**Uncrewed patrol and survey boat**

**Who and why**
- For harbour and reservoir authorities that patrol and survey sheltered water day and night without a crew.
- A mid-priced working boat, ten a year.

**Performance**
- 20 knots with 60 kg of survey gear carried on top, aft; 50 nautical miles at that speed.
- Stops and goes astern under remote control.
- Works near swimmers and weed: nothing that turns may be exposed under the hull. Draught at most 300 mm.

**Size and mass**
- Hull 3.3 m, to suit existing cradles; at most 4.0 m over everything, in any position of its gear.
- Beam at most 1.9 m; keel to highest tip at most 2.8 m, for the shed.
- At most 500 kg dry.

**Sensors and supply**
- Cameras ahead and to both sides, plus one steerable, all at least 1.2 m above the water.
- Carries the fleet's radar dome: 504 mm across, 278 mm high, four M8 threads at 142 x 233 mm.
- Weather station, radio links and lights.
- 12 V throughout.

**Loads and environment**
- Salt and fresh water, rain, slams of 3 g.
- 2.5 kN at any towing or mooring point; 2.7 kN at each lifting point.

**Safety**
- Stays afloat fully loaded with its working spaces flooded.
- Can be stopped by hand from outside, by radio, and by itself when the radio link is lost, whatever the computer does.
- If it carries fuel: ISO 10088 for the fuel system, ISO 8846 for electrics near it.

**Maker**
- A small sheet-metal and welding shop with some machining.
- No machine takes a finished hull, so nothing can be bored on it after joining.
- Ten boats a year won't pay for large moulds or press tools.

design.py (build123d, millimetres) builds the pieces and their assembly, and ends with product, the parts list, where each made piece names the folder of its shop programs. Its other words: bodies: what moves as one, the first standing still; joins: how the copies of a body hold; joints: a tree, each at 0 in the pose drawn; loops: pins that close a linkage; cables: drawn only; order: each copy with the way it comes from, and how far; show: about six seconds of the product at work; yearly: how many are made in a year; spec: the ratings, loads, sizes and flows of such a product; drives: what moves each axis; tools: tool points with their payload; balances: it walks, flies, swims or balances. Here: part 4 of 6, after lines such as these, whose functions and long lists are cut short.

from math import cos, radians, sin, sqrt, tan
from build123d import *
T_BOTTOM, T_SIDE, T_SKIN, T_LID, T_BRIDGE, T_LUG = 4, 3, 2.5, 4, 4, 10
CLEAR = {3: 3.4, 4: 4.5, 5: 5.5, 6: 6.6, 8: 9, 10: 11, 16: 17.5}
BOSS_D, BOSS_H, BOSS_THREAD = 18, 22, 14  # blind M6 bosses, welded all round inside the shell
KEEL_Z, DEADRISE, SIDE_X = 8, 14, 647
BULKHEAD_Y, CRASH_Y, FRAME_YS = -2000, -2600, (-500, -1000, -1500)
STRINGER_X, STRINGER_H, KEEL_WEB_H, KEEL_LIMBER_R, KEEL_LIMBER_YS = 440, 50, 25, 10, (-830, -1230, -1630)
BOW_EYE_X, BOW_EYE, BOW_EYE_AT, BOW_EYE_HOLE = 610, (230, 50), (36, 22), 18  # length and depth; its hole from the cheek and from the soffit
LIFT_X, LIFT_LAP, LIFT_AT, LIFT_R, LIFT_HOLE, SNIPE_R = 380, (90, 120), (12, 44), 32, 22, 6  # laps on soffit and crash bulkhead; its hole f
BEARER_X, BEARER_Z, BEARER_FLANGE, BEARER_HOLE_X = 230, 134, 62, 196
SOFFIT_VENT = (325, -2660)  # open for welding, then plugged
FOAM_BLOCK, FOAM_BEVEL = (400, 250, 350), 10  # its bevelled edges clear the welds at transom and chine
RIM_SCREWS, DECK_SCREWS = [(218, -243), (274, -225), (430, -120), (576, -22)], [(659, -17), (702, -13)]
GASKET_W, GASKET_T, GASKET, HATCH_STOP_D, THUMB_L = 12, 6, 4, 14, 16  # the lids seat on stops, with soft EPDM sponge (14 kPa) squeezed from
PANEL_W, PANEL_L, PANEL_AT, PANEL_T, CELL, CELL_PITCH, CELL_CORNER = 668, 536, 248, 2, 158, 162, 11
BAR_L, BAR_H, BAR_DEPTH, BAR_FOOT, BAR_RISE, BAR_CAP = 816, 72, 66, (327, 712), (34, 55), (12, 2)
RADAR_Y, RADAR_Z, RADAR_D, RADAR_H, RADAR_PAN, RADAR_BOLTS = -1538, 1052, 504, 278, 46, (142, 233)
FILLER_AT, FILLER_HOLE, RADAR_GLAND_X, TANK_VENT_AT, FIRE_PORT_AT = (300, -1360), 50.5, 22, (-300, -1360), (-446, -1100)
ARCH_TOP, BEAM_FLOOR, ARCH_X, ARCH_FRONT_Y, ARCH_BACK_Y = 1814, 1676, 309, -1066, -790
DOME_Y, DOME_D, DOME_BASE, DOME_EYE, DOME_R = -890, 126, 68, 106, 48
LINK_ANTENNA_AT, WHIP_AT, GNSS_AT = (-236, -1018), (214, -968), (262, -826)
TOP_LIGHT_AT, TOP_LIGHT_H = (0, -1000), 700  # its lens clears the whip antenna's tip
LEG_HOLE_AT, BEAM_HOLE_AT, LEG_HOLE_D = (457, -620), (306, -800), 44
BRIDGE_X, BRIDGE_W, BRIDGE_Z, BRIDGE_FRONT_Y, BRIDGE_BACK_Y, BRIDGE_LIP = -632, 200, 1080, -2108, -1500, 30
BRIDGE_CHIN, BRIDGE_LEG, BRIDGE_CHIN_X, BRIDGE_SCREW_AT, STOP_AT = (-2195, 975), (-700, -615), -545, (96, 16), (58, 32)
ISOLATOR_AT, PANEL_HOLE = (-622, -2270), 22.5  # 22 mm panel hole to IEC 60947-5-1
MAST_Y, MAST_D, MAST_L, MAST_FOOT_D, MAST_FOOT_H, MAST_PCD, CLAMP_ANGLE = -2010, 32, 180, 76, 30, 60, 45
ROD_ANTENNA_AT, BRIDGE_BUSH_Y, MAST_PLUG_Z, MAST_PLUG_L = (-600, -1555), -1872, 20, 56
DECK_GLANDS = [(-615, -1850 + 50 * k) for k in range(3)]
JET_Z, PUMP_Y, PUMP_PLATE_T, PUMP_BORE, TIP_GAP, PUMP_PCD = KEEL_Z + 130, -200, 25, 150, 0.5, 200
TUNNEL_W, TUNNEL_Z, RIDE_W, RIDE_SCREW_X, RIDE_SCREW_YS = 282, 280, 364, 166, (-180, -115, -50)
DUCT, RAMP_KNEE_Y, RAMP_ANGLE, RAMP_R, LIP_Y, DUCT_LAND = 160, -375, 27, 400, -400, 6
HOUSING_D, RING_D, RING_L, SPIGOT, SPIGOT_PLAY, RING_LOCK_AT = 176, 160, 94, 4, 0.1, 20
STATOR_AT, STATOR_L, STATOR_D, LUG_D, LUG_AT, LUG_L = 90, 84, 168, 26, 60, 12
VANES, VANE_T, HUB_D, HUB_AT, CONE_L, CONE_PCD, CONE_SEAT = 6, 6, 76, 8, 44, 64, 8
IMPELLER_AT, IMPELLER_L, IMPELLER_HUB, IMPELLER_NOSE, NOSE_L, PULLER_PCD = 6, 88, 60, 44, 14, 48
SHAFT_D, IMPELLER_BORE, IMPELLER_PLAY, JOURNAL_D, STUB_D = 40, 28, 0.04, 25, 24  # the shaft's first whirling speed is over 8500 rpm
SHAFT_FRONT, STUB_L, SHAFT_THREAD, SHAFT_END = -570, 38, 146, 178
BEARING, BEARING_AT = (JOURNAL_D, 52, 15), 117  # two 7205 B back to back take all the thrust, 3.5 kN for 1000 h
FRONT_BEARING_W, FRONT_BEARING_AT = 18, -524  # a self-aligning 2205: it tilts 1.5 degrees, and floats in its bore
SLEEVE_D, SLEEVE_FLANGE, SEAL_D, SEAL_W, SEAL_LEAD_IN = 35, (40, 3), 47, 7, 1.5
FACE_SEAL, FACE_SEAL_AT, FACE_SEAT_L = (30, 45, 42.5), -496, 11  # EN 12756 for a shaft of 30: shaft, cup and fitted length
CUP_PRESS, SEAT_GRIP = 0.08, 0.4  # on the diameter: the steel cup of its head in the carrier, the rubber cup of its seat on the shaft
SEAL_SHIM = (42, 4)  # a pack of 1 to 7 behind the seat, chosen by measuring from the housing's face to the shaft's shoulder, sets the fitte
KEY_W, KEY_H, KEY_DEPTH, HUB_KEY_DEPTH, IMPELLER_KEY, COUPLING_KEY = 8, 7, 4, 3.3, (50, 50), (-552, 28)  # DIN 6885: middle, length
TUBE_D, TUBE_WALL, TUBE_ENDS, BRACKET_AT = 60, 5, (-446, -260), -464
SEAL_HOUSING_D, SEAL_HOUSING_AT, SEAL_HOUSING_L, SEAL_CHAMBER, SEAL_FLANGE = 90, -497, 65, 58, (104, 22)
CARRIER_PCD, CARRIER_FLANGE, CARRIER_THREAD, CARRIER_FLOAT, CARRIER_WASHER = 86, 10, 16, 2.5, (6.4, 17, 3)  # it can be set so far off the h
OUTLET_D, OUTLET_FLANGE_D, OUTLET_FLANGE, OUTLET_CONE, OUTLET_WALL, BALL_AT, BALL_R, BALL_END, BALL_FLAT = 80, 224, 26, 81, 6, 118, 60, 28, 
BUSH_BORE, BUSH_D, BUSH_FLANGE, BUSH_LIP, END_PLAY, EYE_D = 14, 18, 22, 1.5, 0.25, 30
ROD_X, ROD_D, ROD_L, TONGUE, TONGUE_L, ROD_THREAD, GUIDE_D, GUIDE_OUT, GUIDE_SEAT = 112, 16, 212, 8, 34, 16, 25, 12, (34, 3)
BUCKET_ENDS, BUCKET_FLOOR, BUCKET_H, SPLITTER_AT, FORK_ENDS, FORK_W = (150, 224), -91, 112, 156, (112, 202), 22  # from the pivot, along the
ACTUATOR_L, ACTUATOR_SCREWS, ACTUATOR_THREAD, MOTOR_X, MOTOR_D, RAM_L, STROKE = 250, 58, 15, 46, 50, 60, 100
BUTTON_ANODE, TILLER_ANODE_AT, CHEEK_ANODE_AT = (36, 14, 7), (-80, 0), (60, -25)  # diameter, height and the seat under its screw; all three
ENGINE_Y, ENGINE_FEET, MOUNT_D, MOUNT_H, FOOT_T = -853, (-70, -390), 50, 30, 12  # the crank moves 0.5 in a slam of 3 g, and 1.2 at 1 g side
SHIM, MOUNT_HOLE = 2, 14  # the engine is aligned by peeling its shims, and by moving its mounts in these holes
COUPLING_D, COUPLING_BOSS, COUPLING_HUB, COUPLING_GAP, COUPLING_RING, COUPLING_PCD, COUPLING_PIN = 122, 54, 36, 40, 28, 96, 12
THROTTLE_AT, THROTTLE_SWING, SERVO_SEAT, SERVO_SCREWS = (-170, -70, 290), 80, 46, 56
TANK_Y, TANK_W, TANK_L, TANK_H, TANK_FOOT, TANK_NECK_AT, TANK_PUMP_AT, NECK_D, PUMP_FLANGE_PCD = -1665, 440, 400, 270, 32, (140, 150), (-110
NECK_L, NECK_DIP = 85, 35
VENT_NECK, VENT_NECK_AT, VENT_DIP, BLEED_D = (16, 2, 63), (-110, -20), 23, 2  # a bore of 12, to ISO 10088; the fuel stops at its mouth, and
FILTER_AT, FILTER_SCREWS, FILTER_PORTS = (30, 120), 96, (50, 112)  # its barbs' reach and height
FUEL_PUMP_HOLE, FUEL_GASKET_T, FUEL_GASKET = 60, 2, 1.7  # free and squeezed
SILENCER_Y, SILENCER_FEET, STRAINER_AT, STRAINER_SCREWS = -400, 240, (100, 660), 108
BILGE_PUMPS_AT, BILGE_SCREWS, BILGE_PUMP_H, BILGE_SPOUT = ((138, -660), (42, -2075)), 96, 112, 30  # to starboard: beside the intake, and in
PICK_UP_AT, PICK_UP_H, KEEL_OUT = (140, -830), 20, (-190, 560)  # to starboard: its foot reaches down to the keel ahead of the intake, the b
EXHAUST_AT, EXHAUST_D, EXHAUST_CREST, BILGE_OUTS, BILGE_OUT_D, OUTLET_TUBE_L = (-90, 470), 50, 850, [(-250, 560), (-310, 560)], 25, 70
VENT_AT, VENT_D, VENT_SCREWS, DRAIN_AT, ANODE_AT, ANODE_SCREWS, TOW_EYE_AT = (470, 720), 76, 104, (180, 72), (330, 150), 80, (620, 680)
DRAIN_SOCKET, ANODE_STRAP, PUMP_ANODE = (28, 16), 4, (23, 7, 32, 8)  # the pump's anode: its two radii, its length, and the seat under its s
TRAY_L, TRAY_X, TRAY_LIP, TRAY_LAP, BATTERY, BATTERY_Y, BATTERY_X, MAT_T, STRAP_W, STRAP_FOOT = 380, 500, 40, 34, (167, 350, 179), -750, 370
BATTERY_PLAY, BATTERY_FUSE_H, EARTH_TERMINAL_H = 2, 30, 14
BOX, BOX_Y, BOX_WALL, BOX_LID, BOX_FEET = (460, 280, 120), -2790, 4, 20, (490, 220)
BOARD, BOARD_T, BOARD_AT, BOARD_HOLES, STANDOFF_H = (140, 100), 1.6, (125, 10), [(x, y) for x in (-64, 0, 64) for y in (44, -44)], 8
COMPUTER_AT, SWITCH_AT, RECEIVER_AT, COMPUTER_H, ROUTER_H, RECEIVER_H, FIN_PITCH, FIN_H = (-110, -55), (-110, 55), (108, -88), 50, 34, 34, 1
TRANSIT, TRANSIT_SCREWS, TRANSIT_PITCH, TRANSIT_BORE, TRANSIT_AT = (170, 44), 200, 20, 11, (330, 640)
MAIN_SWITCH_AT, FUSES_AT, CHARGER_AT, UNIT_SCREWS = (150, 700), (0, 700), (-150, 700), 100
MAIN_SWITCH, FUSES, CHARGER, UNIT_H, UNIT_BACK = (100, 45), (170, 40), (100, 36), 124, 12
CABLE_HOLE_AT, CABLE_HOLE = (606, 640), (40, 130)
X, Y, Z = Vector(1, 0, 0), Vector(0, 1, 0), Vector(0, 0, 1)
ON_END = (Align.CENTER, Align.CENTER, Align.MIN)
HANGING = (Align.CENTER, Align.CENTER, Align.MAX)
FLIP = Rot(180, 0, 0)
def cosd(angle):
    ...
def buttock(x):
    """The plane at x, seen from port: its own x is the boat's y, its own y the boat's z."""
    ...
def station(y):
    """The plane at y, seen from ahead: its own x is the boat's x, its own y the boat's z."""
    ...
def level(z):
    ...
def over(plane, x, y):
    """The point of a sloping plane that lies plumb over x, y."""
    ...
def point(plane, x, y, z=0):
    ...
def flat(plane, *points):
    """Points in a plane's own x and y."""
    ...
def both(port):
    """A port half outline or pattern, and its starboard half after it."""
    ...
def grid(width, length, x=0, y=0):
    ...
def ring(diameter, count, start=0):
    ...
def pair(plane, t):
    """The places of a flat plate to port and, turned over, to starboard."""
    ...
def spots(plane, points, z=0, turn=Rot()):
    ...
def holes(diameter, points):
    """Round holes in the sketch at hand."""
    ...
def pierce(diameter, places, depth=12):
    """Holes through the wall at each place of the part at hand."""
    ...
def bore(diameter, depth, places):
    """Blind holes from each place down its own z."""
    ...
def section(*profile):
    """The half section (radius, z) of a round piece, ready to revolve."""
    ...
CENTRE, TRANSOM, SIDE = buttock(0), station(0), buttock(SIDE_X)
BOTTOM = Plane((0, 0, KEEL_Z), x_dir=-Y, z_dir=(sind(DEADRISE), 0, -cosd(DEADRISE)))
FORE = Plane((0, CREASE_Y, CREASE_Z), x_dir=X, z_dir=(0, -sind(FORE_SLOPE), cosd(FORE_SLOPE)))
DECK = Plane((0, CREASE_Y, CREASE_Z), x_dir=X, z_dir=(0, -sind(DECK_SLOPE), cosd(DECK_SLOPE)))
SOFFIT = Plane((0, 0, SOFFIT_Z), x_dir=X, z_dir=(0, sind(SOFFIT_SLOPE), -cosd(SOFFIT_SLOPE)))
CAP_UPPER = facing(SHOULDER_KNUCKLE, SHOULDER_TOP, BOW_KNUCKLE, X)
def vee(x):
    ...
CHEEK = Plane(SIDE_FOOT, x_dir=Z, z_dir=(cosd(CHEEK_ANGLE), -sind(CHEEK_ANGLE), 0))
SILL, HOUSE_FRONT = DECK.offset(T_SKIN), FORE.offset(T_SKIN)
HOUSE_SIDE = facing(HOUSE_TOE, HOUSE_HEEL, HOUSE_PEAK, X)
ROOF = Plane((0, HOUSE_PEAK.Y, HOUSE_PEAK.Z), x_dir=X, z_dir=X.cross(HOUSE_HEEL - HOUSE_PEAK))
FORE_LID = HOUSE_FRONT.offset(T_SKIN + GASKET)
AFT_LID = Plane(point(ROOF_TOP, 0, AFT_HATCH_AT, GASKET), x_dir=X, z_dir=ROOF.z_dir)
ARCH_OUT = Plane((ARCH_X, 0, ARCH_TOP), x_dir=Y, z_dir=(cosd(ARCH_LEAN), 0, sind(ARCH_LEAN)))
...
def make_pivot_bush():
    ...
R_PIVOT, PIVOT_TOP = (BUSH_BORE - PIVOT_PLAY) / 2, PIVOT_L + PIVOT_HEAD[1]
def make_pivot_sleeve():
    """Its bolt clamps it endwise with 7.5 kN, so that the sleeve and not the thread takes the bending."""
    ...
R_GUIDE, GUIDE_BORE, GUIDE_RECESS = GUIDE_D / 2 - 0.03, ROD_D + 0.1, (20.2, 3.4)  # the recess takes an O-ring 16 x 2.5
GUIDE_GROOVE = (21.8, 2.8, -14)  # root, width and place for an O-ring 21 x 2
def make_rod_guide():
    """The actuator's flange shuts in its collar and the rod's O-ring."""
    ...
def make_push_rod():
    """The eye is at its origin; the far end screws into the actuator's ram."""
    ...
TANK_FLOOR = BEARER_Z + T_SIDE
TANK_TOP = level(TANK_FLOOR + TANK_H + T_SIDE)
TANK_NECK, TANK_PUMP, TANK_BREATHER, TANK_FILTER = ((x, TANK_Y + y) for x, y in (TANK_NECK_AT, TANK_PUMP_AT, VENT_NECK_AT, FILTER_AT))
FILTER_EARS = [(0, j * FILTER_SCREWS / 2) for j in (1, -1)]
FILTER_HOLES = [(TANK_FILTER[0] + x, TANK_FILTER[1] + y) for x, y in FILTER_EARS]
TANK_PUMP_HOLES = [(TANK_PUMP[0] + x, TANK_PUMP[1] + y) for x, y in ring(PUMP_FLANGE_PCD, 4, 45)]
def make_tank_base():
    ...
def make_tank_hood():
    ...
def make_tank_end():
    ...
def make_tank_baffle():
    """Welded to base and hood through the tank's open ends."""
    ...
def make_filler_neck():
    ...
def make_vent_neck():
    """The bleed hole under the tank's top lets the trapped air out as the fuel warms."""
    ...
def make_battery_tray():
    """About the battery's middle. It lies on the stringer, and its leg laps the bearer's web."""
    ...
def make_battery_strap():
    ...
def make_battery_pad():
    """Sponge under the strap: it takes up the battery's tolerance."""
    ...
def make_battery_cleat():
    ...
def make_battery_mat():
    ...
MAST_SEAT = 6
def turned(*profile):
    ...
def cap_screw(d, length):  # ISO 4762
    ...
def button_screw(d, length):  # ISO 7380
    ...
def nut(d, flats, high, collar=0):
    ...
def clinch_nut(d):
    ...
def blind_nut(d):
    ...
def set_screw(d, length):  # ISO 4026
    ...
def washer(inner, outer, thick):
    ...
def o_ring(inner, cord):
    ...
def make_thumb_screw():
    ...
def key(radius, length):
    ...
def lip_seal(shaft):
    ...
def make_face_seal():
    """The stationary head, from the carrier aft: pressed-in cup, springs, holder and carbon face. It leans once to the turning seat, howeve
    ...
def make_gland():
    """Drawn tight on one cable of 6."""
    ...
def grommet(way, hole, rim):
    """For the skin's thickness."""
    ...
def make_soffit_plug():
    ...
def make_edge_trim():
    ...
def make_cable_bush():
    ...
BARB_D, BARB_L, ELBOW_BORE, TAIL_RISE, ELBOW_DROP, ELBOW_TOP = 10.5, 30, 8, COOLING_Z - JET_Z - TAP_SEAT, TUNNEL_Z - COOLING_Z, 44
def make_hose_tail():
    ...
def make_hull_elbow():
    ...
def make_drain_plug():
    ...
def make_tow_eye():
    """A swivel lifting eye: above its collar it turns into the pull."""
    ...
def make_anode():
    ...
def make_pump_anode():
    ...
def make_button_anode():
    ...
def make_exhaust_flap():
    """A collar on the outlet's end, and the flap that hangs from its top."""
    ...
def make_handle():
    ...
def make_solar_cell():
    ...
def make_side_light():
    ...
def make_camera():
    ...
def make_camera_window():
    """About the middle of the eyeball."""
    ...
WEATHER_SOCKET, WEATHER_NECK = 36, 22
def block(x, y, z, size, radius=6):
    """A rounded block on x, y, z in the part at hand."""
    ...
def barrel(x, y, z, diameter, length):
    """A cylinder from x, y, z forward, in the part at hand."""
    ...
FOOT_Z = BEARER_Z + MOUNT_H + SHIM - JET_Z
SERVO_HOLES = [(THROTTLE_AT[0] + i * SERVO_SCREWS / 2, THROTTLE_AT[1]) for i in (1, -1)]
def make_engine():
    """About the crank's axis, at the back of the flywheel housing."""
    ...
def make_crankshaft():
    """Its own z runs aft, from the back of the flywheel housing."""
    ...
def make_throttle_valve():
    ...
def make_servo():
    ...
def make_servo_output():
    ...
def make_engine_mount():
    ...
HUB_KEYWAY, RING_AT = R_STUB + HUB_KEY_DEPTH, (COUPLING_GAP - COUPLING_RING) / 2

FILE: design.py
def make_coupling_hub():
    """With three pins, which are screwed into its flange."""
    with BuildPart() as hub:
        Cylinder(COUPLING_BOSS / 2, COUPLING_HUB, align=HANGING)
        Cylinder(COUPLING_PCD / 2 + COUPLING_PIN, 7, align=HANGING)
        with PolarLocations(COUPLING_PCD / 2, 3):
            Cylinder(COUPLING_PIN / 2 + 4, RING_AT, align=ON_END)
            Cylinder(COUPLING_PIN / 2, RING_AT + COUPLING_RING, align=ON_END)
        with BuildSketch():
            Circle(R_STUB)
            Rectangle(KEY_W, HUB_KEYWAY, align=(Align.CENTER, Align.MIN))
        extrude(amount=-COUPLING_HUB, mode=Mode.SUBTRACT)
        bore(6, COUPLING_BOSS / 2 - HUB_KEYWAY, [Pos(0, COUPLING_BOSS / 2, -COUPLING_HUB / 2) * Rot(-90, 0, 0)])
    return hub.part


def make_coupling_ring():
    with BuildPart() as element:
        with BuildSketch():
            Circle(COUPLING_D / 2)
            holes(60, [(0, 0)])
            holes(COUPLING_PIN, ring(COUPLING_PCD, 6))
        extrude(amount=COUPLING_RING)
    return element.part


RAM_HOME = STEER_ROD_Y - ROD_L - DUCT_Y  # the ram's face at mid stroke, from the actuator's flange


def make_actuator():
    """Its own z runs aft, from the flange's face."""
    with BuildPart() as actuator:
        block(0, 0, -8, (48, ACTUATOR_SCREWS + 18, 8), 8)
        with Locations((0, 0, 0)):
            Cylinder(20, ACTUATOR_L, align=HANGING)
        with Locations((MOTOR_X, 0, 40 - ACTUATOR_L)):
            Cylinder(MOTOR_D / 2, 140, align=ON_END)  # motor and brake
        with BuildSketch(level(-ACTUATOR_L)):  # gear case
            with Locations((MOTOR_X / 2, 0)):
                SlotCenterToCenter(MOTOR_X, 42)
            with Locations((MOTOR_X, 0)):
                Circle(MOTOR_D / 2 + 1)
        extrude(amount=40)
        bore(ROD_D + 0.6, 20, [Pos()])
        bore(24.1, STROKE + RAM_L, [Pos(0, 0, RAM_HOME + STROKE / 2)])
        pierce(CLEAR[6], spots(level(0), [(0, ACTUATOR_SCREWS / 2), (0, -ACTUATOR_SCREWS / 2)]))
    return actuator.part


def make_ram():
    return turned((5, 0), (12, 0), (12, -RAM_L), (0, -RAM_L), (0, -ROD_THREAD - 3), (5, -ROD_THREAD - 3))


SILENCER_AXIS, SILENCER_IN = (75, 115), (45, -140, 165)  # from its feet
SILENCER_OUT = (94, 40, 235)


def make_silencer():
    x, z = SILENCER_AXIS
    with BuildPart() as silencer:
        barrel(x, 100, z, 170, 200)
        barrel(SILENCER_IN[0], -100, SILENCER_IN[2], EXHAUST_D, -100 - SILENCER_IN[1])
        with Locations(SILENCER_OUT):
            Cylinder(EXHAUST_D / 2, 120, align=HANGING)
        block(0, 0, 0, (50, SILENCER_FEET + 30, 6), 10)
        block(20, 0, 0, (30, 160, z), 4)
        pierce(CLEAR[6], spots(level(0), [(0, SILENCER_FEET / 2), (0, -SILENCER_FEET / 2)]))
    return silencer.part


EAR_T, BILGE_SOCKET, BILGE_EARS = 4, (20, 0), both([(BILGE_SCREWS / 2, 0)])


def make_bilge_pump():
    """Its strainer stands 2 above the plating, and its two ears lie on bosses."""
    with BuildPart() as pump:
        revolve(section((0, 2), (36, 2), (36, 34), (31, 40), (31, BILGE_PUMP_H - 4), (27, BILGE_PUMP_H), (BILGE_OUT_D / 2, BILGE_PUMP_H), (BILGE_OUT_D / 2, BILGE_PUMP_H + BILGE_SPOUT), (0, BILGE_PUMP_H + BILGE_SPOUT)), Axis.Z)
        block(0, 0, BOSS_H, (BILGE_SCREWS + 18, 24, EAR_T), 10)
        pierce(CLEAR[6], spots(level(BOSS_H), BILGE_EARS))
    return pump.part


PICK_UP_TOE, PICK_UP_TAIL, PICK_UP_SOCKET = 12, 70, (0, -50, PICK_UP_H)


def make_keel_pick_up():
    """Its own y runs up the V. Its sole stands 2 above the plating, with strainer and sensor in its toe, beside the keel web."""
    reach = (PICK_UP_AT[0] - PICK_UP_TOE) / cosd(DEADRISE)
    with BuildPart() as foot:
        block(0, -reach / 2, 2, (36, reach, PICK_UP_H - 2), 10)
        revolve(section((0, 2), (22, 2), (22, 30), (BILGE_OUT_D / 2, 36), (BILGE_OUT_D / 2, PICK_UP_TAIL), (0, PICK_UP_TAIL)), Axis.Z)
        block(0, 0, BOSS_H, (BILGE_SCREWS + 18, 24, EAR_T), 10)
        pierce(CLEAR[6], spots(level(BOSS_H), BILGE_EARS))
    return foot.part


KEEL_PUMP_AXIS = (-64, 110)  # from its feet
KEEL_PUMP_IN, KEEL_PUMP_OUT, KEEL_PUMP_FEED, KEEL_PUMP_SENSOR = (-64, -90, 130), (-64, -20, 200), (-96, 70, 110), (-64, -60, 68)

def make_keel_pump():
    x, z = KEEL_PUMP_AXIS
    with BuildPart() as pump:
        barrel(x, 20, z, 104, 80)  # head
        barrel(x, 110, z, 64, 90)  # motor
        barrel(x, -60, KEEL_PUMP_IN[2], BILGE_OUT_D, -60 - KEEL_PUMP_IN[1])
        with Locations(KEEL_PUMP_OUT):
            Cylinder(BILGE_OUT_D / 2, 60, align=HANGING)
        block(0, 0, 0, (50, SILENCER_FEET + 30, 6), 10)
        block(-24, 20, 0, (22, 140, z), 4)
        pierce(CLEAR[6], spots(level(0), [(0, SILENCER_FEET / 2), (0, -SILENCER_FEET / 2)]))
    return pump.part


STRAINER_IN, STRAINER_OUT, STRAINER_FLUSH, STRAINER_SOCKET = (0, -100, 44), (0, 40, 110), (0, -40, 110), (40, -20, 44)


def make_strainer():
    """About its back; its own y is up, and its own z ahead."""
    with BuildPart() as strainer:
        block(0, 0, 0, (STRAINER_SCREWS + 20, 40, EAR_T), 10)
        block(0, 0, 0, (40, 40, 12))
        barrel(0, 70, STRAINER_IN[2], 80, 140)  # bowl
        barrel(0, 86, STRAINER_IN[2], 86, 16)  # lid, with the air vent
        barrel(0, -70, STRAINER_IN[2], BARB_D, -70 - STRAINER_IN[1])
        with Locations(STRAINER_OUT, STRAINER_FLUSH):
            Cylinder(BARB_D / 2, 32, align=HANGING)
        pierce(CLEAR[6], spots(level(0), both([(STRAINER_SCREWS / 2, 0)])))
    return strainer.part


PUMP_SOCKET, PLUG_DEPTH = (-40, 0, 16), 10


def make_fuel_pump():
    with BuildPart() as pump:
        revolve(section((0, 8 - TANK_H), (24, 8 - TANK_H), (24, -80), (12, -70), (12, -8), (29, -8), (29, 0), (55, 0), (55, 6), (24, 6), (24, 20), (5, 20), (5, 40), (0, 40)), Axis.Z)
        block(*PUMP_SOCKET[:2], 0, (14, 22, PUMP_SOCKET[2] + PLUG_DEPTH), 3)
        bore(6.4, PLUG_DEPTH, [Pos(*PUMP_SOCKET) * Pos(0, 0, PLUG_DEPTH)])
        pierce(CLEAR[5], spots(level(0), ring(PUMP_FLANGE_PCD, 4, 45)))
    return pump.part


def make_fuel_gasket():
    with BuildPart() as seal:
        add(washer(FUEL_PUMP_HOLE, PUMP_FLANGE_PCD + 20, FUEL_GASKET_T))
        pierce(CLEAR[5], spots(level(0), ring(PUMP_FLANGE_PCD, 4, 45)))
    return seal.part


FILTER_H = 160


def make_fuel_filter():
    """The petrol comes in from starboard, and leaves aft through the valve on its head."""
    reach, high = FILTER_PORTS
    with BuildPart() as unit:
        revolve(section((0, 0), (32, 0), (32, 96), (35, 96), (35, 126), (14, 126), (14, FILTER_H), (0, FILTER_H)), Axis.Z)
        block(0, 0, 0, (24, FILTER_SCREWS + 16, EAR_T), 8)
        with Locations(*[Pos(0, 0, high) * turn for turn in (Rot(0, -90, 0), Rot(-90, 0, 0))]):
            Cylinder(4, reach, align=ON_END)
        pierce(CLEAR[5], spots(level(0), FILTER_EARS))
    return unit.part


def make_blower():
    with BuildPart() as blower:
        block(0, 0, 0, (VENT_SCREWS + 20, VENT_SCREWS + 20, 10), 10)
        Cylinder(VENT_D / 2 + 5, 130, align=ON_END)
        pierce(VENT_D, [Pos()], 130)
        with Locations((0, 0, 40)):
            Cylinder(18, 70, align=ON_END)
            with PolarLocations(27, 5):
                Box(26, 2, 24, rotation=(35, 0, 0), align=ON_END)
        pierce(5, spots(level(0), grid(VENT_SCREWS, VENT_SCREWS)))
    return blower.part


def make_vent_hood():
    """A clamshell, open downward."""
    with BuildPart() as hood:
        block(0, 0, 0, (VENT_SCREWS + 22, VENT_SCREWS + 22, 3), 10)
        for wall, mode in ((0, Mode.ADD), (3, Mode.SUBTRACT)):
            with BuildSketch(Plane.YZ):
                Polygon((-60 - wall, 0), (56 - wall * 2, 0), (20 - wall, 44 - wall), (-60 - wall, 56 - wall), align=None)
            extrude(amount=44 - wall, both=True, mode=mode)
        pierce(CLEAR[5], spots(level(0), grid(VENT_SCREWS, VENT_SCREWS)))
    return hood.part


POST, POST_H = (50, 145), 18


def make_battery():
    with BuildPart() as battery:
        case = Box(*BATTERY, align=ON_END)
        fillet(case.edges(), 6)
        with Locations(*[(POST[0], j * POST[1], BATTERY[2]) for j in (1, -1)]):
            Cylinder(9, POST_H, align=ON_END)
        bore(8, 13, spots(level(BATTERY[2] + POST_H), [(POST[0], j * POST[1]) for j in (1, -1)]))
    return battery.part


def terminal(high):
    """What screws into a battery's post, under its cover."""
    return turned((0, -10), (4, -10), (4, 0), (13, 0), (13, high - 4), (9, high), (0, high))


def wall_unit(width, depth, knob=0):
    """A unit for the bulkhead, screwed on from the front."""
    with BuildPart() as unit:
        block(0, 0, 0, (width, UNIT_H, depth), 8)
        if knob:
            block(0, 0, depth, (18, knob, 22), 8)
        screws = spots(level(depth), [(0, UNIT_SCREWS / 2), (0, -UNIT_SCREWS / 2)])
        bore(CLEAR[5], depth, screws)
        bore(11, depth - UNIT_BACK, screws)
    return unit.part


TRANSIT_WAYS = [((k - 3.5) * TRANSIT_PITCH, j * TRANSIT_PITCH / 2) for j in (1, -1) for k in range(8)]


def make_transit():
    with BuildPart() as transit:
        block(0, 0, 0, (TRANSIT_SCREWS + 24, TRANSIT[1] + 24, UNIT_BACK), 8)
        pierce(TRANSIT_BORE, spots(level(0), TRANSIT_WAYS))
        pierce(CLEAR[5], spots(level(0), both([(TRANSIT_SCREWS / 2, 0)])))
    return transit.part


BOX_WAYS = [((k - 9.5) * TRANSIT_PITCH, 80) for k in range(20)]
LID_HOLES = grid(BOX[0] - 20, BOX[1] - 20)
BOX_UNIT_SCREWS, BOSS_Z = 190, BOX_WALL + STANDOFF_H
BOX_UNIT_HOLES = [(x + i * BOX_UNIT_SCREWS / 2, y) for x, y in (COMPUTER_AT, SWITCH_AT, RECEIVER_AT) for i in (1, -1)]
BOARD_BOSSES = [(BOARD_AT[0] + x, BOARD_AT[1] + y) for x, y in BOARD_HOLES]


def make_control_box():
    with BuildPart() as box:
        block(0, 0, 0, BOX, 10)
        with BuildSketch(level(BOX_WALL)):
            RectangleRounded(BOX[0] - 2 * BOX_WALL, BOX[1] - 2 * BOX_WALL, 6)
            holes(18, LID_HOLES)
        extrude(amount=BOX[2], mode=Mode.SUBTRACT)
        for x, y in grid(*BOX_FEET):
            block(x * 0.98, y, 0, (36, 26, 5), 5)
        with Locations(*spots(level(BOX_WALL), BOX_UNIT_HOLES)):
            Cylinder(6, STANDOFF_H, align=ON_END)
        with Locations(*spots(level(BOX_WALL), BOARD_BOSSES)):
            Cylinder(3.5, STANDOFF_H, align=ON_END)
        bore(4, 9, spots(level(BOSS_Z), BOX_UNIT_HOLES))
        bore(3, 9, spots(level(BOSS_Z), BOARD_BOSSES))
        bore(5, 14, spots(level(BOX[2]), LID_HOLES))
        pierce(CLEAR[6], spots(level(0), grid(*BOX_FEET)))
        with Locations(*spots(station(BOX[1] / 2), BOX_WAYS)):
            Cylinder(8.5, 14, align=HANGING)
        pierce(TRANSIT_BORE, spots(station(BOX[1] / 2), BOX_WAYS), 14)
    return box.part


def make_box_lid():
    with BuildPart() as lid:
        block(0, 0, 0, (*BOX[:2], BOX_LID), 10)
        with BuildSketch():
            RectangleRounded(BOX[0] - 2 * BOX_WALL, BOX[1] - 2 * BOX_WALL, 6)
            holes(18, LID_HOLES)
        extrude(amount=BOX_LID - BOX_WALL, mode=Mode.SUBTRACT)
        pierce(CLEAR[5], spots(level(0), LID_HOLES), BOX_LID)
    return lid.part


def box_unit(depth, high, fins):
    with BuildPart() as unit:
        block(0, 0, 0, (BOX_UNIT_SCREWS + 14, 30, 2), 4)
        block(0, 0, 0, (BOX_UNIT_SCREWS - 20, depth, high), 4)
        if fins:
            with Locations((0, 0, high)), GridLocations(FIN_PITCH, 0, 13, 1):
                Box(7, depth, FIN_H, align=HANGING, mode=Mode.SUBTRACT)
        pierce(CLEAR[4], spots(level(0), both([(BOX_UNIT_SCREWS / 2, 0)])))
    return unit.part


def make_camera_switch():
    with BuildPart() as switch:
        block(0, 0, 0, BEAM_SWITCH, 4)
        bore(5, 12, spots(level(0), both([(BEAM_SWITCH_SCREWS / 2, 0)]), turn=FLIP))
    return switch.part


# ================================================================ places
def on_jet(at, x=0, y=0):
    return JET.location * Pos(x, y, at)


def in_bucket(u, v, way):
    """A place on the bucket's middle, with its own x along the floor, and its own z toward the roof (1) or the floor (-1)."""
    return Plane(point(BUCKET, u, v), x_dir=BUCKET.x_dir, z_dir=BUCKET.y_dir * way).location


UPRIGHT, ATHWART = Rot(90, 0, 0), Rot(0, 90, 0)
ENGINE = Pos(0, ENGINE_Y, JET_Z)
THROTTLE = ENGINE * Pos(*THROTTLE_AT)
COUPLING_AT = SHAFT_FRONT - COUPLING_GAP
THRUST_BEARINGS, WASHER_AT = [on_jet(BEARING_AT + k * BEARING[2]) for k in (0, 1)], BEARING_AT + 2 * BEARING[2]
RODS = [on_jet(STEER_ROD_Y - PUMP_Y, ROD_X, ROD_Z - JET_Z), on_jet(BUCKET_ROD_Y - PUMP_Y, -ROD_X, ROD_Z - JET_Z) * Rot(0, 0, 90)]
GUIDES = [on_jet(0, ROD_X, ROD_Z - JET_Z), on_jet(0, -ROD_X, ROD_Z - JET_Z) * Rot(0, 0, 180)]
PIVOTS = [  # each on the face that its sleeve is bolted to
    Pos(0, STEER_Y, JET_Z + BALL_FLAT), Pos(0, STEER_Y, JET_Z - BALL_FLAT) * FLIP, Pos(-ROD_X, STEER_Y, TILLER_TOP), Pos(-ROD_X, STEER_ROD_Y, TILLER_TOP),
    Pos(ROD_X + TONGUE / 2, BUCKET_ROD_Y, ROD_Z) * ATHWART, Pos(CRANK_PIN + X * CHEEK_X) * Rot(0, -90, 0),
    *(Pos(BUCKET_PIVOT + X * side * (CHEEK_X + T_LUG)) * Rot(0, 90 * side, 0) for side in (1, -1))]
PIVOT_GRIPS = (T_LUG, TONGUE, TONGUE, T_LUG, T_LUG, T_LUG)  # what the bolts pass on their way to a nut; the first two screw into the outlet
ROD_PIN = Vector(0, BUCKET_ROD_Y, ROD_Z)
BEHIND_TRANSOM, BULKHEAD_AFT, BULKHEAD_FORE = station(T_BOTTOM), station(BULKHEAD_Y), station(BULKHEAD_Y - T_SIDE)
COVER = ARCH_FRONT.offset(T_SKIN)
CAMERAS = [*spots(COVER, FRONT_CAMERAS, T_SKIN), *on_both_sides(ARCH_OUT, END_CAMERAS, T_SKIN)]
CAMERA_AIM = [Rot(), Rot(), Rot(0, -42, 0), Rot(0, 42, 0), Rot(0, 42, 0), Rot(0, -42, 0)]
DOME = Pos(0, DOME_Y, BEAM_FLOOR - T_SKIN) * FLIP
*ANTENNAS, TOP_LIGHT = spots(level(ARCH_TOP + T_SKIN), [LINK_ANTENNA_AT, WHIP_AT, GNSS_AT, TOP_LIGHT_AT])
ROD_ANTENNA, MAST = spots(BRIDGE_TOP, [ROD_ANTENNA_AT, (BRIDGE_X, MAST_Y)])
WEATHER = MAST * Pos(0, 0, MAST_SEAT + MAST_L - WEATHER_SOCKET)
STOP = BRIDGE_FACE.location * Pos(*STOP_AT, T_BRIDGE)
SIDE_LIGHTS = on_both_sides(HOUSE_SIDE, SIDE_LIGHT_AT, T_SKIN)
BAR = HOUSE_FRONT.location * Pos(0, BAR_FOOT[1], 2 * T_SKIN)
RADAR, PANEL = Pos(0, RADAR_Y, RADAR_Z), FORE_LID.location * Pos(0, PANEL_AT, T_LID)
FILLER, TANK_VENT, FIRE_PORT = spots(ROOF, flat(ROOF, *(over(ROOF, *at) for at in (FILLER_AT, TANK_VENT_AT, FIRE_PORT_AT))), T_SKIN)
ISOLATOR = spots(DECK, flat(DECK, over(DECK, *ISOLATOR_AT)), T_SKIN)[0]
GLANDS = spots(DECK, flat(DECK, *(over(DECK, *at) for at in DECK_GLANDS)), T_SKIN) + spots(ROOF, RADAR_GLANDS, T_SKIN)
DRAINS, TOW_EYES = (spots(BEHIND_TRANSOM, both([at]), turn=FLIP) for at in (DRAIN_AT, TOW_EYE_AT))
SILENCER, KEEL_PUMP = (Pos(side * BEARER_HOLE_X, SILENCER_Y, BEARER_Z) for side in (1, -1))
TRAYS = [Pos(BATTERY_X, BATTERY_Y, TRAY_Z), Pos(-BATTERY_X, BATTERY_Y, TRAY_Z) * Rot(0, 0, 180)]
BATTERIES = [Pos(tray.position + Z * MAT_T) for tray in TRAYS]
*BILGE_PUMPS, PICK_UP = on_both_sides(BOTTOM, flat(BOTTOM, *(over(BOTTOM, *at) for at in (*BILGE_PUMPS_AT, PICK_UP_AT))), 0, FLIP)[3:]
STRAINER, OUTLETS = spots(TRANSOM, [STRAINER_AT], BOSS_H)[0], station(OUTLET_TUBE_L / 3)
EARS = spots(TRANSOM, STRAINER_HOLES, BOSS_H) + [pump * Pos(x, y, BOSS_H) for pump in (*BILGE_PUMPS, PICK_UP) for x, y in BILGE_EARS]
BOSSES = on_both_sides(BOTTOM, GRILLE_HOLES + RIDE_HOLES, 0, FLIP) + spots(TRANSOM, ANODE_HOLES) + [ear * FLIP for ear in EARS]
IN_BOX = BOX_FLOOR.offset(BOSS_Z)
HULL_ELBOW, FUEL_TOP = Pos(*COOLING_ELBOW_AT, TUNNEL_Z), TANK_TOP.location * Pos(*TANK_PUMP, FUEL_GASKET)
FILTER = TANK_TOP.location * Pos(*TANK_FILTER)
HOSE_TAILS = [on_jet(OUTLET_AT + COOLING_TAP[0], 0, TAP_SEAT) * Rot(-90, 0, 0), on_jet(SEAL_HOUSING_AT) * FLUSH_PORT * Rot(0, 0, 180)]
BUTTON_ANODES = [Pos(0, STEER_Y, JET_Z + NOZZLE_FLAT) * Pos(*TILLER_ANODE_AT) * FLIP, *on_both_sides(BUCKET, [CHEEK_ANODE_AT], CHEEK_X + T_LUG)]
HATCH_SEATS = spots(FORE_LID, HATCH_HOLES, -GASKET) + spots(AFT_LID, AFT_HATCH_HOLES, -GASKET)
PUMP_BOLT_L, WASHER_T, SHAFT_WASHER_T = 220, 2, 3


def nut_under(place, wall):
    return place * Pos(0, 0, -wall) * FLIP


if __name__ == "__main__":
    bottom_plate, side_plate, bow_cheek, seam_tab, stringer = make_bottom_plate(), make_side_plate(), make_bow_cheek(), make_seam_tab(), make_stringer()
    frames, intake_wall, tank_end, flotation_block = (make_aft_frame(), make_middle_frame(), make_fore_frame()), make_intake_wall(), make_tank_end(), make_flotation_block()
    lug, bucket_cheek, scoop, bucket_plate, boss, drain_socket = make_bucket_lug(), make_bucket_cheek(), make_scoop(), make_bucket_plate(), make_boss(), make_drain_socket()
    wing, upper_fairing, lower_fairing, bilge_outlet, bilge_pump, cable_bush = make_foredeck_wing(), make_upper_fairing(), make_lower_fairing(), make_bilge_outlet(), make_bilge_pump(), make_cable_bush()
    tray, cleat, mat, strap = make_battery_tray(), make_battery_cleat(), make_battery_mat(), make_battery_strap()
    house_side, side_sill, leg_plate, handle, cell, camera, window = make_house_side(), make_side_sill(), make_leg_plate(), make_handle(), make_solar_cell(), make_camera(), make_camera_window()
    bush, sleeve, guide, rod, actuator, ram, hub, mount = make_pivot_bush(), make_pivot_sleeve(), make_rod_guide(), make_push_rod(), make_actuator(), make_ram(), make_coupling_hub(), make_engine_mount()
    side_light, gland, drain, tow_eye, anode, blower, hood, battery, transit = make_side_light(), make_gland(), make_drain_plug(), make_tow_eye(), make_anode(), make_blower(), make_vent_hood(), make_battery(), make_transit()
    inner_ring, outer_ring, hub_seal = washer(JOURNAL_D, 38, BEARING[2]), washer(38.6, *BEARING[1:]), lip_seal(SLEEVE_D)
    rod_seal, guide_seal, coupling_key = o_ring(ROD_D, 2.5), o_ring(GUIDE_GROOVE[0], 2), key(R_STUB, COUPLING_KEY[1])
    tow_pad, battery_pad, battery_fuse, trim, leg_grommet = make_tow_pad(), make_battery_pad(), terminal(BATTERY_FUSE_H), make_edge_trim(), grommet(LEG_HOLE_D - 4, LEG_HOLE_D, LEG_HOLE_D + 6)
    bow_eye, lifting_lug, hose_tail, button_anode, earth_terminal = make_bow_eye(), make_lifting_lug(), make_hose_tail(), make_button_anode(), terminal(EARTH_TERMINAL_H)
    carling, carrier_washer, back_nut22, back_nut50 = make_hatch_carling(), washer(*CARRIER_WASHER), nut(22, 27, 6), nut(50, 60, 8)
    washer10, shim, hatch_stop, set6x12 = washer(10.5, 20, WASHER_T), washer(CLEAR[10], MOUNT_D, SHIM), washer(CLEAR[6], HATCH_STOP_D, GASKET), set_screw(6, 12)
    nut4, nut5, nut6, stud_nut, thumb = clinch_nut(4), clinch_nut(5), clinch_nut(6), nut(20, 30, 10), make_thumb_screw()
    lock_nut8, lock_nut10, lock_nut16, blind5, blind6 = nut(8, 13, 6.8, 2.4), nut(10, 16, 8.4, 3), nut(16, 24, 14.8, 4.8), blind_nut(5), blind_nut(6)
    button4x10, button5x8, button5x12, button5x16 = button_screw(4, 10), button_screw(5, 8), button_screw(5, 12), button_screw(5, 16)
    button6x10, button6x12, button6x20 = button_screw(6, 10), button_screw(6, 12), button_screw(6, 20)
    cap3x8, cap4x10, cap5x16, cap5x20, cap5x30 = cap_screw(3, 8), cap_screw(4, 10), cap_screw(5, 16), cap_screw(5, 20), cap_screw(5, 30)
    cap5x10, cap5x12 = cap_screw(5, 10), cap_screw(5, 12)
    cap6x10, cap6x12, cap6x16, cap6x20, cap6x25 = cap_screw(6, 10), cap_screw(6, 12), cap_screw(6, 16), cap_screw(6, 20), cap_screw(6, 25)
    cap8x16, cap8x30, cap8x35, cap10x25, pump_bolt = cap_screw(8, 16), cap_screw(8, 30), cap_screw(8, 35), cap_screw(10, 25), cap_screw(10, PUMP_BOLT_L)

    assembly = Compound(children=[
        *[place * bottom_plate for place in pair(BOTTOM, T_BOTTOM)],  # Bottom plate
        Location() * make_bow_plate(),  # Port bow plate-1
        Location() * make_bow_plate_stbd(),  # Starboard bow plate-1
        *[place * side_plate for place in pair(SIDE, T_SIDE)],  # Side plate
        *[place * bow_cheek for place in pair(CHEEK, T_SIDE)],  # Bow cheek
        BEHIND_TRANSOM.location * make_transom(),  # Transom-1
        SOFFIT.location * make_bow_soffit(),  # Bow soffit-1
        spots(SOFFIT, flat(SOFFIT, over(SOFFIT, *SOFFIT_VENT)))[0] * make_soffit_plug(),  # Soffit plug-1
        *[place * bow_eye for place in pair(buttock(BOW_EYE_X), T_LUG)],  # Bow eye
        *[place * lifting_lug for place in pair(buttock(LIFT_X), T_LUG)],  # Lifting lug
        Location() * make_upper_bulge(),  # Port upper bulge-1
        Location() * make_upper_bulge_stbd(),  # Starboard upper bulge-1
        Location() * make_lower_bulge(),  # Port lower bulge-1
        Location() * make_lower_bulge_stbd(),  # Starboard lower bulge-1
        Location() * make_nose(),  # Nose-1
        Location() * make_shoulder(),  # Port shoulder-1
        Location() * make_shoulder_stbd(),  # Starboard shoulder-1
        *[place * seam_tab for place in pair(SEAM_TAB, T_SKIN)],  # Seam tab
        *[place * button6x10 for place in on_both_sides(CAP_UPPER, SEAM_HOLES, T_SKIN)],  # Seam screw
        *[place * nut6 for place in on_both_sides(SEAM_TAB, SEAM_HOLES, 0, FLIP)],  # Seam nut
        FORE.location * make_foredeck(),  # Foredeck-1
        *[place * wing for place in pair(FORE, T_SKIN)],  # Foredeck wing
        DECK.location * make_side_deck(),  # Port deck-1
        pair(DECK, T_SKIN)[1] * make_side_deck_stbd(),  # Starboard deck-1
        DECK.location * make_stern_deck(),  # Stern deck-1
        *[place * button6x10 for place in spots(FORE, both(DECK_SCREWS), T_SKIN)],  # Deck screw
        *[place * nut6 for place in spots(FORE, FOREDECK_HOLES + both(WING_HOLES), 0, FLIP)],  # Foredeck nut
        *[place * nut6 for place in [*on_both_sides(DECK, SILL_HOLES, 0, FLIP), *spots(DECK, STERN_HOLES, 0, FLIP)]],  # Sill nut
        *[place * frames[0] for place in pair(station(FRAME_YS[0]), T_SIDE)],  # Aft frame
        *[place * frames[1] for place in pair(station(FRAME_YS[1]), T_SIDE)],  # Middle frame
        *[place * frames[2] for place in pair(station(FRAME_YS[2]), T_SIDE)],  # Fore frame
        *[place * Pos(*CABLE_HOLE_AT) * trim for y in FRAME_YS for place in pair(station(y), T_SIDE)],  # Edge trim
        Location() * make_bulkhead(),  # Bulkhead-1
        spots(DECK, flat(DECK, over(DECK, 0, WEB_GASKET_Y)))[0] * make_web_gasket(),  # Web gasket-1
        station(CRASH_Y).location * make_crash_bulkhead(),  # Crash bulkhead-1
        *[place * Pos(0, vee(STRINGER_X + T_BOTTOM)) * stringer for place in pair(buttock(STRINGER_X), T_BOTTOM)],  # Stringer

        buttock(-T_BOTTOM / 2).location * make_keel_web(),  # Keel web-1
        Location() * make_bearer(),  # Port bearer-1
        Location() * make_bearer_stbd(),  # Starboard bearer-1
        Location() * make_foam(),  # Port foam-1
        Location() * make_foam_stbd(),  # Starboard foam-1
        *[place * flotation_block for place in spots(level(vee(STRINGER_X + T_BOTTOM) + STRINGER_H), both([(SIDE_X - FOAM_BLOCK[0] / 2, -FOAM_BLOCK[1] / 2)]))],  # Flotation block
        Location() * make_intake_ramp(),  # Intake ramp-1
        LIP.location * make_intake_lip(),  # Intake lip-1
        *[place * intake_wall for place in pair(buttock(DUCT / 2), T_BOTTOM)],  # Intake wall
        *[place * upper_fairing for place in pair(FAIRINGS[0], T_SKIN)],  # Upper fairing
        *[place * lower_fairing for place in pair(FAIRINGS[1], T_SKIN)],  # Lower fairing
        Location() * make_tunnel(),  # Tunnel-1
        on_jet(0) * make_pump_plate(),  # Pump plate-1
        Location() * make_grille(),  # Grille-1
        Location() * make_ride_plate(),  # Ride plate-1
        *[place * button6x20 for place in on_both_sides(BOTTOM, GRILLE_HOLES + RIDE_HOLES, 2 * T_BOTTOM)],  # Bottom screw
        *[place * boss for place in BOSSES],  # Boss
        station(PUMP_Y + BRACKET_AT).location * make_shaft_bracket(),  # Shaft bracket-1
        on_jet(TUBE_ENDS[0]) * make_shaft_tube(),  # Shaft tube-1
        on_jet(SEAL_HOUSING_AT) * make_seal_housing(),  # Seal housing-1
        on_jet(FACE_SEAL_AT) * make_face_seal(),  # Hull seal-1
        on_jet(SEAL_SHOULDER - SEAL_SHIM[1] - FACE_SEAT_L) * washer(FACE_SEAL[0] - SEAT_GRIP, FACE_SEAL[1], FACE_SEAT_L),  # Seal seat-1
        on_jet(SEAL_SHOULDER - SEAL_SHIM[1]) * washer(FACE_SEAL[0] + 0.1, *SEAL_SHIM),  # Seal shim-1
        on_jet(SEAL_HOUSING_AT) * make_bearing_carrier(),  # Bearing carrier-1
        on_jet(SEAL_HOUSING_AT + FACE_GROOVE[2] / 2) * o_ring(*FACE_RING),  # Carrier seal-1
        *[place * carrier_washer for place in spots(JET, CARRIER_SCREWS, SEAL_HOUSING_AT - CARRIER_FLANGE, FLIP)],  # Carrier washer
        *[place * cap6x25 for place in spots(JET, CARRIER_SCREWS, SEAL_HOUSING_AT - CARRIER_FLANGE - CARRIER_WASHER[2], FLIP)],  # Carrier screw
        on_jet(FRONT_BEARING_AT) * washer(JOURNAL_D, 38, FRONT_BEARING_W),  # Bearing inner ring-1
        on_jet(FRONT_BEARING_AT) * washer(38.6, BEARING[1], FRONT_BEARING_W),  # Bearing outer ring-1
        *[place * inner_ring for place in THRUST_BEARINGS],  # Thrust bearing inner ring
        *[place * outer_ring for place in THRUST_BEARINGS],  # Thrust bearing outer ring
        on_jet(0) * make_shaft(),  # Shaft-1
        on_jet(IMPELLER_KEY[0]) * key(R_SEAT, IMPELLER_KEY[1]),  # Impeller key-1
        on_jet(IMPELLER_AT) * make_impeller(),  # Impeller-1
        on_jet(IMPELLER_AT + IMPELLER_L) * make_seal_sleeve(),  # Seal sleeve-1
        on_jet(WASHER_AT) * washer(21, 37, SHAFT_WASHER_T),  # Shaft washer-1
        on_jet(WASHER_AT + SHAFT_WASHER_T) * nut(20, 30, 18, 6),  # Shaft nut-1
        on_jet(IMPELLER_AT + IMPELLER_L + SLEEVE_GROOVE[2] + SLEEVE_GROOVE[1] / 2) * o_ring(JOURNAL_D, 2),  # Sleeve seal-1
        on_jet(-SPIGOT) * make_impeller_housing(),  # Impeller housing-1
        on_jet(-SPIGOT) * make_wear_ring(),  # Wear ring-1
        on_jet(-SPIGOT) * RING_LOCK * set6x12,  # Ring set screw-1
        on_jet(STATOR_AT) * make_stator(),  # Stator-1
        *[on_jet(STATOR_AT + SEAL_STOP - k * SEAL_W) * FLIP * hub_seal for k in (0, 1)],  # Hub seal
        on_jet(STATOR_AT + STATOR_L) * make_tail_cone(),  # Tail cone-1
        on_jet(STATOR_AT + STATOR_L + CONE_GROOVE[2] + CONE_GROOVE[1] / 2) * o_ring(CONE_GROOVE[0], 2.5),  # Cone seal-1
        *[on_jet(STATOR_AT + STATOR_L + CONE_SEAT, x, y) * cap5x20 for x, y in CONE_SCREWS],  # Cone screw
        on_jet(STATOR_AT + STATOR_L + CONE_L) * make_pump_anode(),  # Pump anode-1
        on_jet(STATOR_AT + STATOR_L + CONE_L + PUMP_ANODE[3]) * cap6x20,  # Pump anode screw-1
        on_jet(OUTLET_AT) * make_outlet(),  # Outlet-1
        *[place * hose_tail for place in HOSE_TAILS],  # Hose tail
        HULL_ELBOW * make_hull_elbow(),  # Hull elbow-1
        HULL_ELBOW * Pos(0, 0, T_BOTTOM) * stud_nut,  # Elbow nut-1
        *[place * washer10 for place in spots(JET, PUMP_BOLTS, OUTLET_AT + OUTLET_FLANGE)],  # Pump washer
        *[place * pump_bolt for place in spots(JET, PUMP_BOLTS, OUTLET_AT + OUTLET_FLANGE + WASHER_T)],  # Pump bolt
        on_jet(OUTLET_AT + BALL_AT) * make_nozzle(),  # Nozzle-1
        Pos(0, STEER_Y, JET_Z + NOZZLE_FLAT) * make_tiller(),  # Tiller-1
        Pos(-ROD_X, STEER_ROD_Y, TILLER_TOP + STAND_OFF) * Rot(0, 0, 90) * make_steering_link(),  # Steering link-1
        *[place * scoop for place in (in_bucket(SPLITTER_AT, BUCKET_FLOOR + BUCKET_H, -1), in_bucket(SPLITTER_AT, BUCKET_FLOOR, 1))],  # Bucket scoop
        *[place * bucket_plate for place in (in_bucket(0, BUCKET_FLOOR, -1), in_bucket(0, BUCKET_FLOOR + BUCKET_H, 1))],  # Bucket plate
        *[place * bucket_cheek for place in pair(BUCKET.offset(CHEEK_X), T_LUG)],  # Bucket cheek
        *[place * Pos(BUCKET_PIVOT.Y, BUCKET_PIVOT.Z) * lug for place in pair(buttock(LUG_X), T_LUG)],  # Bucket lug
        Plane(ROD_PIN + X * BUCKET_LINK_X, x_dir=CRANK_PIN - ROD_PIN, z_dir=X).location * make_bucket_link(),  # Bucket link-1
        *[place * Pos(0, 0, END_PLAY) * bush for place in PIVOTS],  # Pivot bush
        *[place * sleeve for place in PIVOTS],  # Pivot sleeve
        *[place * Pos(0, 0, PIVOT_TOP) * cap8x30 for place in PIVOTS[:2]],  # Nozzle bolt
        *[place * Pos(0, 0, PIVOT_TOP) * cap8x35 for place in PIVOTS[2:]],  # Pivot bolt
        *[nut_under(place, grip) * lock_nut8 for place, grip in zip(PIVOTS[2:], PIVOT_GRIPS)],  # Pivot nut
        *[place * button_anode for place in BUTTON_ANODES],  # Button anode
        *[place * Pos(0, 0, BUTTON_ANODE[2]) * cap6x16 for place in BUTTON_ANODES],  # Button anode screw
        *[place * guide for place in GUIDES],  # Rod guide
        *[place * Pos(0, 0, GUIDE_RECESS[1] / 2 - PUMP_PLATE_T) * rod_seal for place in GUIDES],  # Rod seal
        *[place * Pos(0, 0, GUIDE_GROOVE[2] + GUIDE_GROOVE[1] / 2) * guide_seal for place in GUIDES],  # Guide seal
        *[place * rod for place in RODS],  # Push rod
        GUIDES[0] * Pos(0, 0, -PUMP_PLATE_T) * actuator,  # Actuator-1
        RODS[0] * Pos(0, 0, -ROD_L) * ram,  # Actuator ram-1
        GUIDES[1] * Pos(0, 0, -PUMP_PLATE_T) * actuator,  # Bucket actuator-1
        RODS[1] * Pos(0, 0, -ROD_L) * ram,  # Bucket ram-1
        *[place * cap6x20 for place in spots(JET, ACTUATOR_HOLES, -PUMP_PLATE_T - 8, FLIP)],  # Actuator screw
        ENGINE * make_engine(),  # Engine-1
        on_jet(ENGINE_Y - PUMP_Y) * make_crankshaft(),  # Crankshaft-1
        THROTTLE * make_throttle_valve(),  # Throttle valve-1
        THROTTLE * Pos(0, 0, SERVO_SEAT) * make_servo(),  # Throttle servo-1
        THROTTLE * Pos(0, 0, SERVO_SEAT) * make_servo_output(),  # Servo output-1
        *[ENGINE * Pos(x, y, THROTTLE_AT[2] + SERVO_SEAT + 4) * cap4x10 for x, y in SERVO_HOLES],  # Servo screw
        *[place * mount for place in spots(level(BEARER_Z), both(MOUNT_HOLES))],  # Engine mount
        *[place * washer10 for place in spots(level(BEARER_Z - T_BOTTOM), both(MOUNT_HOLES), 0, FLIP)],  # Mount washer
        *[place * lock_nut10 for place in spots(level(BEARER_Z - T_BOTTOM - WASHER_T), both(MOUNT_HOLES), 0, FLIP)],  # Mount nut
        *[place * shim for place in spots(level(BEARER_Z + MOUNT_H), both(MOUNT_HOLES))],  # Engine shim
        *[place * cap10x25 for place in spots(level(JET_Z + FOOT_Z + FOOT_T), both(MOUNT_HOLES))],  # Engine bolt
        *[place * hub for place in (on_jet(SHAFT_FRONT) * Rot(0, 180, 0), on_jet(COUPLING_AT))],  # Coupling hub
        on_jet(COUPLING_AT + RING_AT) * make_coupling_ring(),  # Coupling ring-1
        *[on_jet(at) * coupling_key for at in (COUPLING_KEY[0], COUPLING_AT - COUPLING_HUB / 2)],  # Coupling key
        *[on_jet(at, 0, R_STUB - KEY_DEPTH + KEY_H + 12) * Rot(-90, 0, 0) * set6x12 for at in (COUPLING_KEY[0], COUPLING_AT - COUPLING_HUB / 2)],  # Coupling set screw
        SILENCER * make_silencer(),  # Silencer-1
        *[place * cap6x16 for place in spots(level(BEARER_Z + 6), SILENCER_HOLES)],  # Silencer screw
        *[place * nut6 for place in spots(level(BEARER_Z - T_BOTTOM), both(TANK_HOLES) + both(SILENCER_HOLES), 0, FLIP)],  # Bearer nut
        spots(OUTLETS, [EXHAUST_AT])[0] * make_exhaust_outlet(),  # Exhaust outlet-1
        spots(OUTLETS, [EXHAUST_AT], 0, Rot(0, 180, 0))[0] * make_exhaust_flap(),  # Exhaust flap-1
        *[place * bilge_outlet for place in spots(OUTLETS, BILGE_OUTS) + spots(BULKHEAD_AFT, BILGE_OUTS[1:], -OUTLET_TUBE_L / 2) + spots(OUTLETS, [KEEL_OUT])],  # Bilge outlet
        Pos(0, 0, BEARER_Z) * make_tank_base(),  # Tank base-1
        Location() * make_tank_hood(),  # Tank hood-1
        *[place * Pos(TANK_Y, TANK_FLOOR) * tank_end for place in pair(buttock(TANK_W / 2 - T_SIDE - T_BOTTOM), T_BOTTOM)],  # Tank end
        buttock(0).location * Pos(TANK_Y, TANK_FLOOR) * make_tank_baffle(),  # Tank baffle-1
        TANK_TOP.location * Pos(*TANK_NECK, -NECK_DIP) * make_filler_neck(),  # Filler neck-1
        TANK_TOP.location * Pos(*TANK_BREATHER, -VENT_DIP) * make_vent_neck(),  # Vent neck-1
        TANK_TOP.location * Pos(*TANK_PUMP) * make_fuel_gasket(),  # Fuel gasket-1
        FUEL_TOP * make_fuel_pump(),  # Fuel pump-1
        *[place * cap5x16 for place in spots(TANK_TOP, TANK_PUMP_HOLES, FUEL_GASKET + 6)],  # Fuel pump screw
        *[place * blind5 for place in spots(TANK_TOP, TANK_PUMP_HOLES, -T_SIDE, FLIP)],  # Fuel pump nut
        FILTER * make_fuel_filter(),  # Fuel filter-1
        *[place * cap5x12 for place in spots(TANK_TOP, FILTER_HOLES, EAR_T)],  # Filter screw
        *[place * blind5 for place in spots(TANK_TOP, FILTER_HOLES, -T_SIDE, FLIP)],  # Filter nut
        *[place * cap6x12 for place in spots(level(TANK_FLOOR), both(TANK_HOLES))],  # Tank screw
        *[place * bilge_pump for place in BILGE_PUMPS],  # Bilge pump
        PICK_UP * make_keel_pick_up(),  # Keel pick-up-1
        KEEL_PUMP * make_keel_pump(),  # Keel pump-1
        *[place * cap6x16 for place in spots(level(BEARER_Z + 6), both(SILENCER_HOLES)[2:])],  # Keel pump screw
        STRAINER * make_strainer(),  # Strainer-1
        *[place * Pos(0, 0, EAR_T) * cap6x16 for place in EARS],  # Ear screw
        *[place * blower for place in spots(TRANSOM, both([VENT_AT]))],  # Blower
        *[place * hood for place in spots(BEHIND_TRANSOM, both([VENT_AT]), 0, Rot(0, 180, 0))],  # Vent hood
        *[place * button5x16 for place in spots(BEHIND_TRANSOM, VENT_HOLES, -3, FLIP)],  # Vent screw
        *[place * anode for place in spots(BEHIND_TRANSOM, both([ANODE_AT]), 0, FLIP)],  # Anode
        *[place * cap6x20 for place in spots(BEHIND_TRANSOM, ANODE_HOLES, -ANODE_STRAP, FLIP)],  # Anode screw
        *[place * drain for place in DRAINS],  # Drain plug
        *[place * tow_eye for place in TOW_EYES],  # Tow eye
        *[place * tow_pad for place in spots(TRANSOM, both([TOW_EYE_AT]))],  # Tow pad
        *[nut_under(place, T_BOTTOM + T_LUG) * lock_nut16 for place in TOW_EYES],  # Tow nut
        *[place * drain_socket for place in spots(TRANSOM, both([DRAIN_AT]))],  # Drain socket
        *[place * gland for place in GLANDS],  # Gland
        *[nut_under(place, T_SKIN) * stud_nut for place in GLANDS],  # Gland nut
        *[place * tray for place in TRAYS],  # Battery tray
        *[place * Pos(0, j * ((BATTERY[1] + T_SIDE) / 2 + BATTERY_PLAY), 0) * UPRIGHT * cleat for place in TRAYS for j in (1, -1)],  # Battery cleat
        *[place * mat for place in TRAYS],  # Battery mat
        *[place * battery for place in BATTERIES],  # Battery
        *[place * strap for place in TRAYS],  # Battery strap
        *[place * Pos(0, 0, BATTERY[2] + GASKET - GASKET_T) * battery_pad for place in BATTERIES],  # Battery pad
        *[place * Pos(*POST, BATTERY[2] + POST_H) * battery_fuse for place in BATTERIES],  # Battery fuse
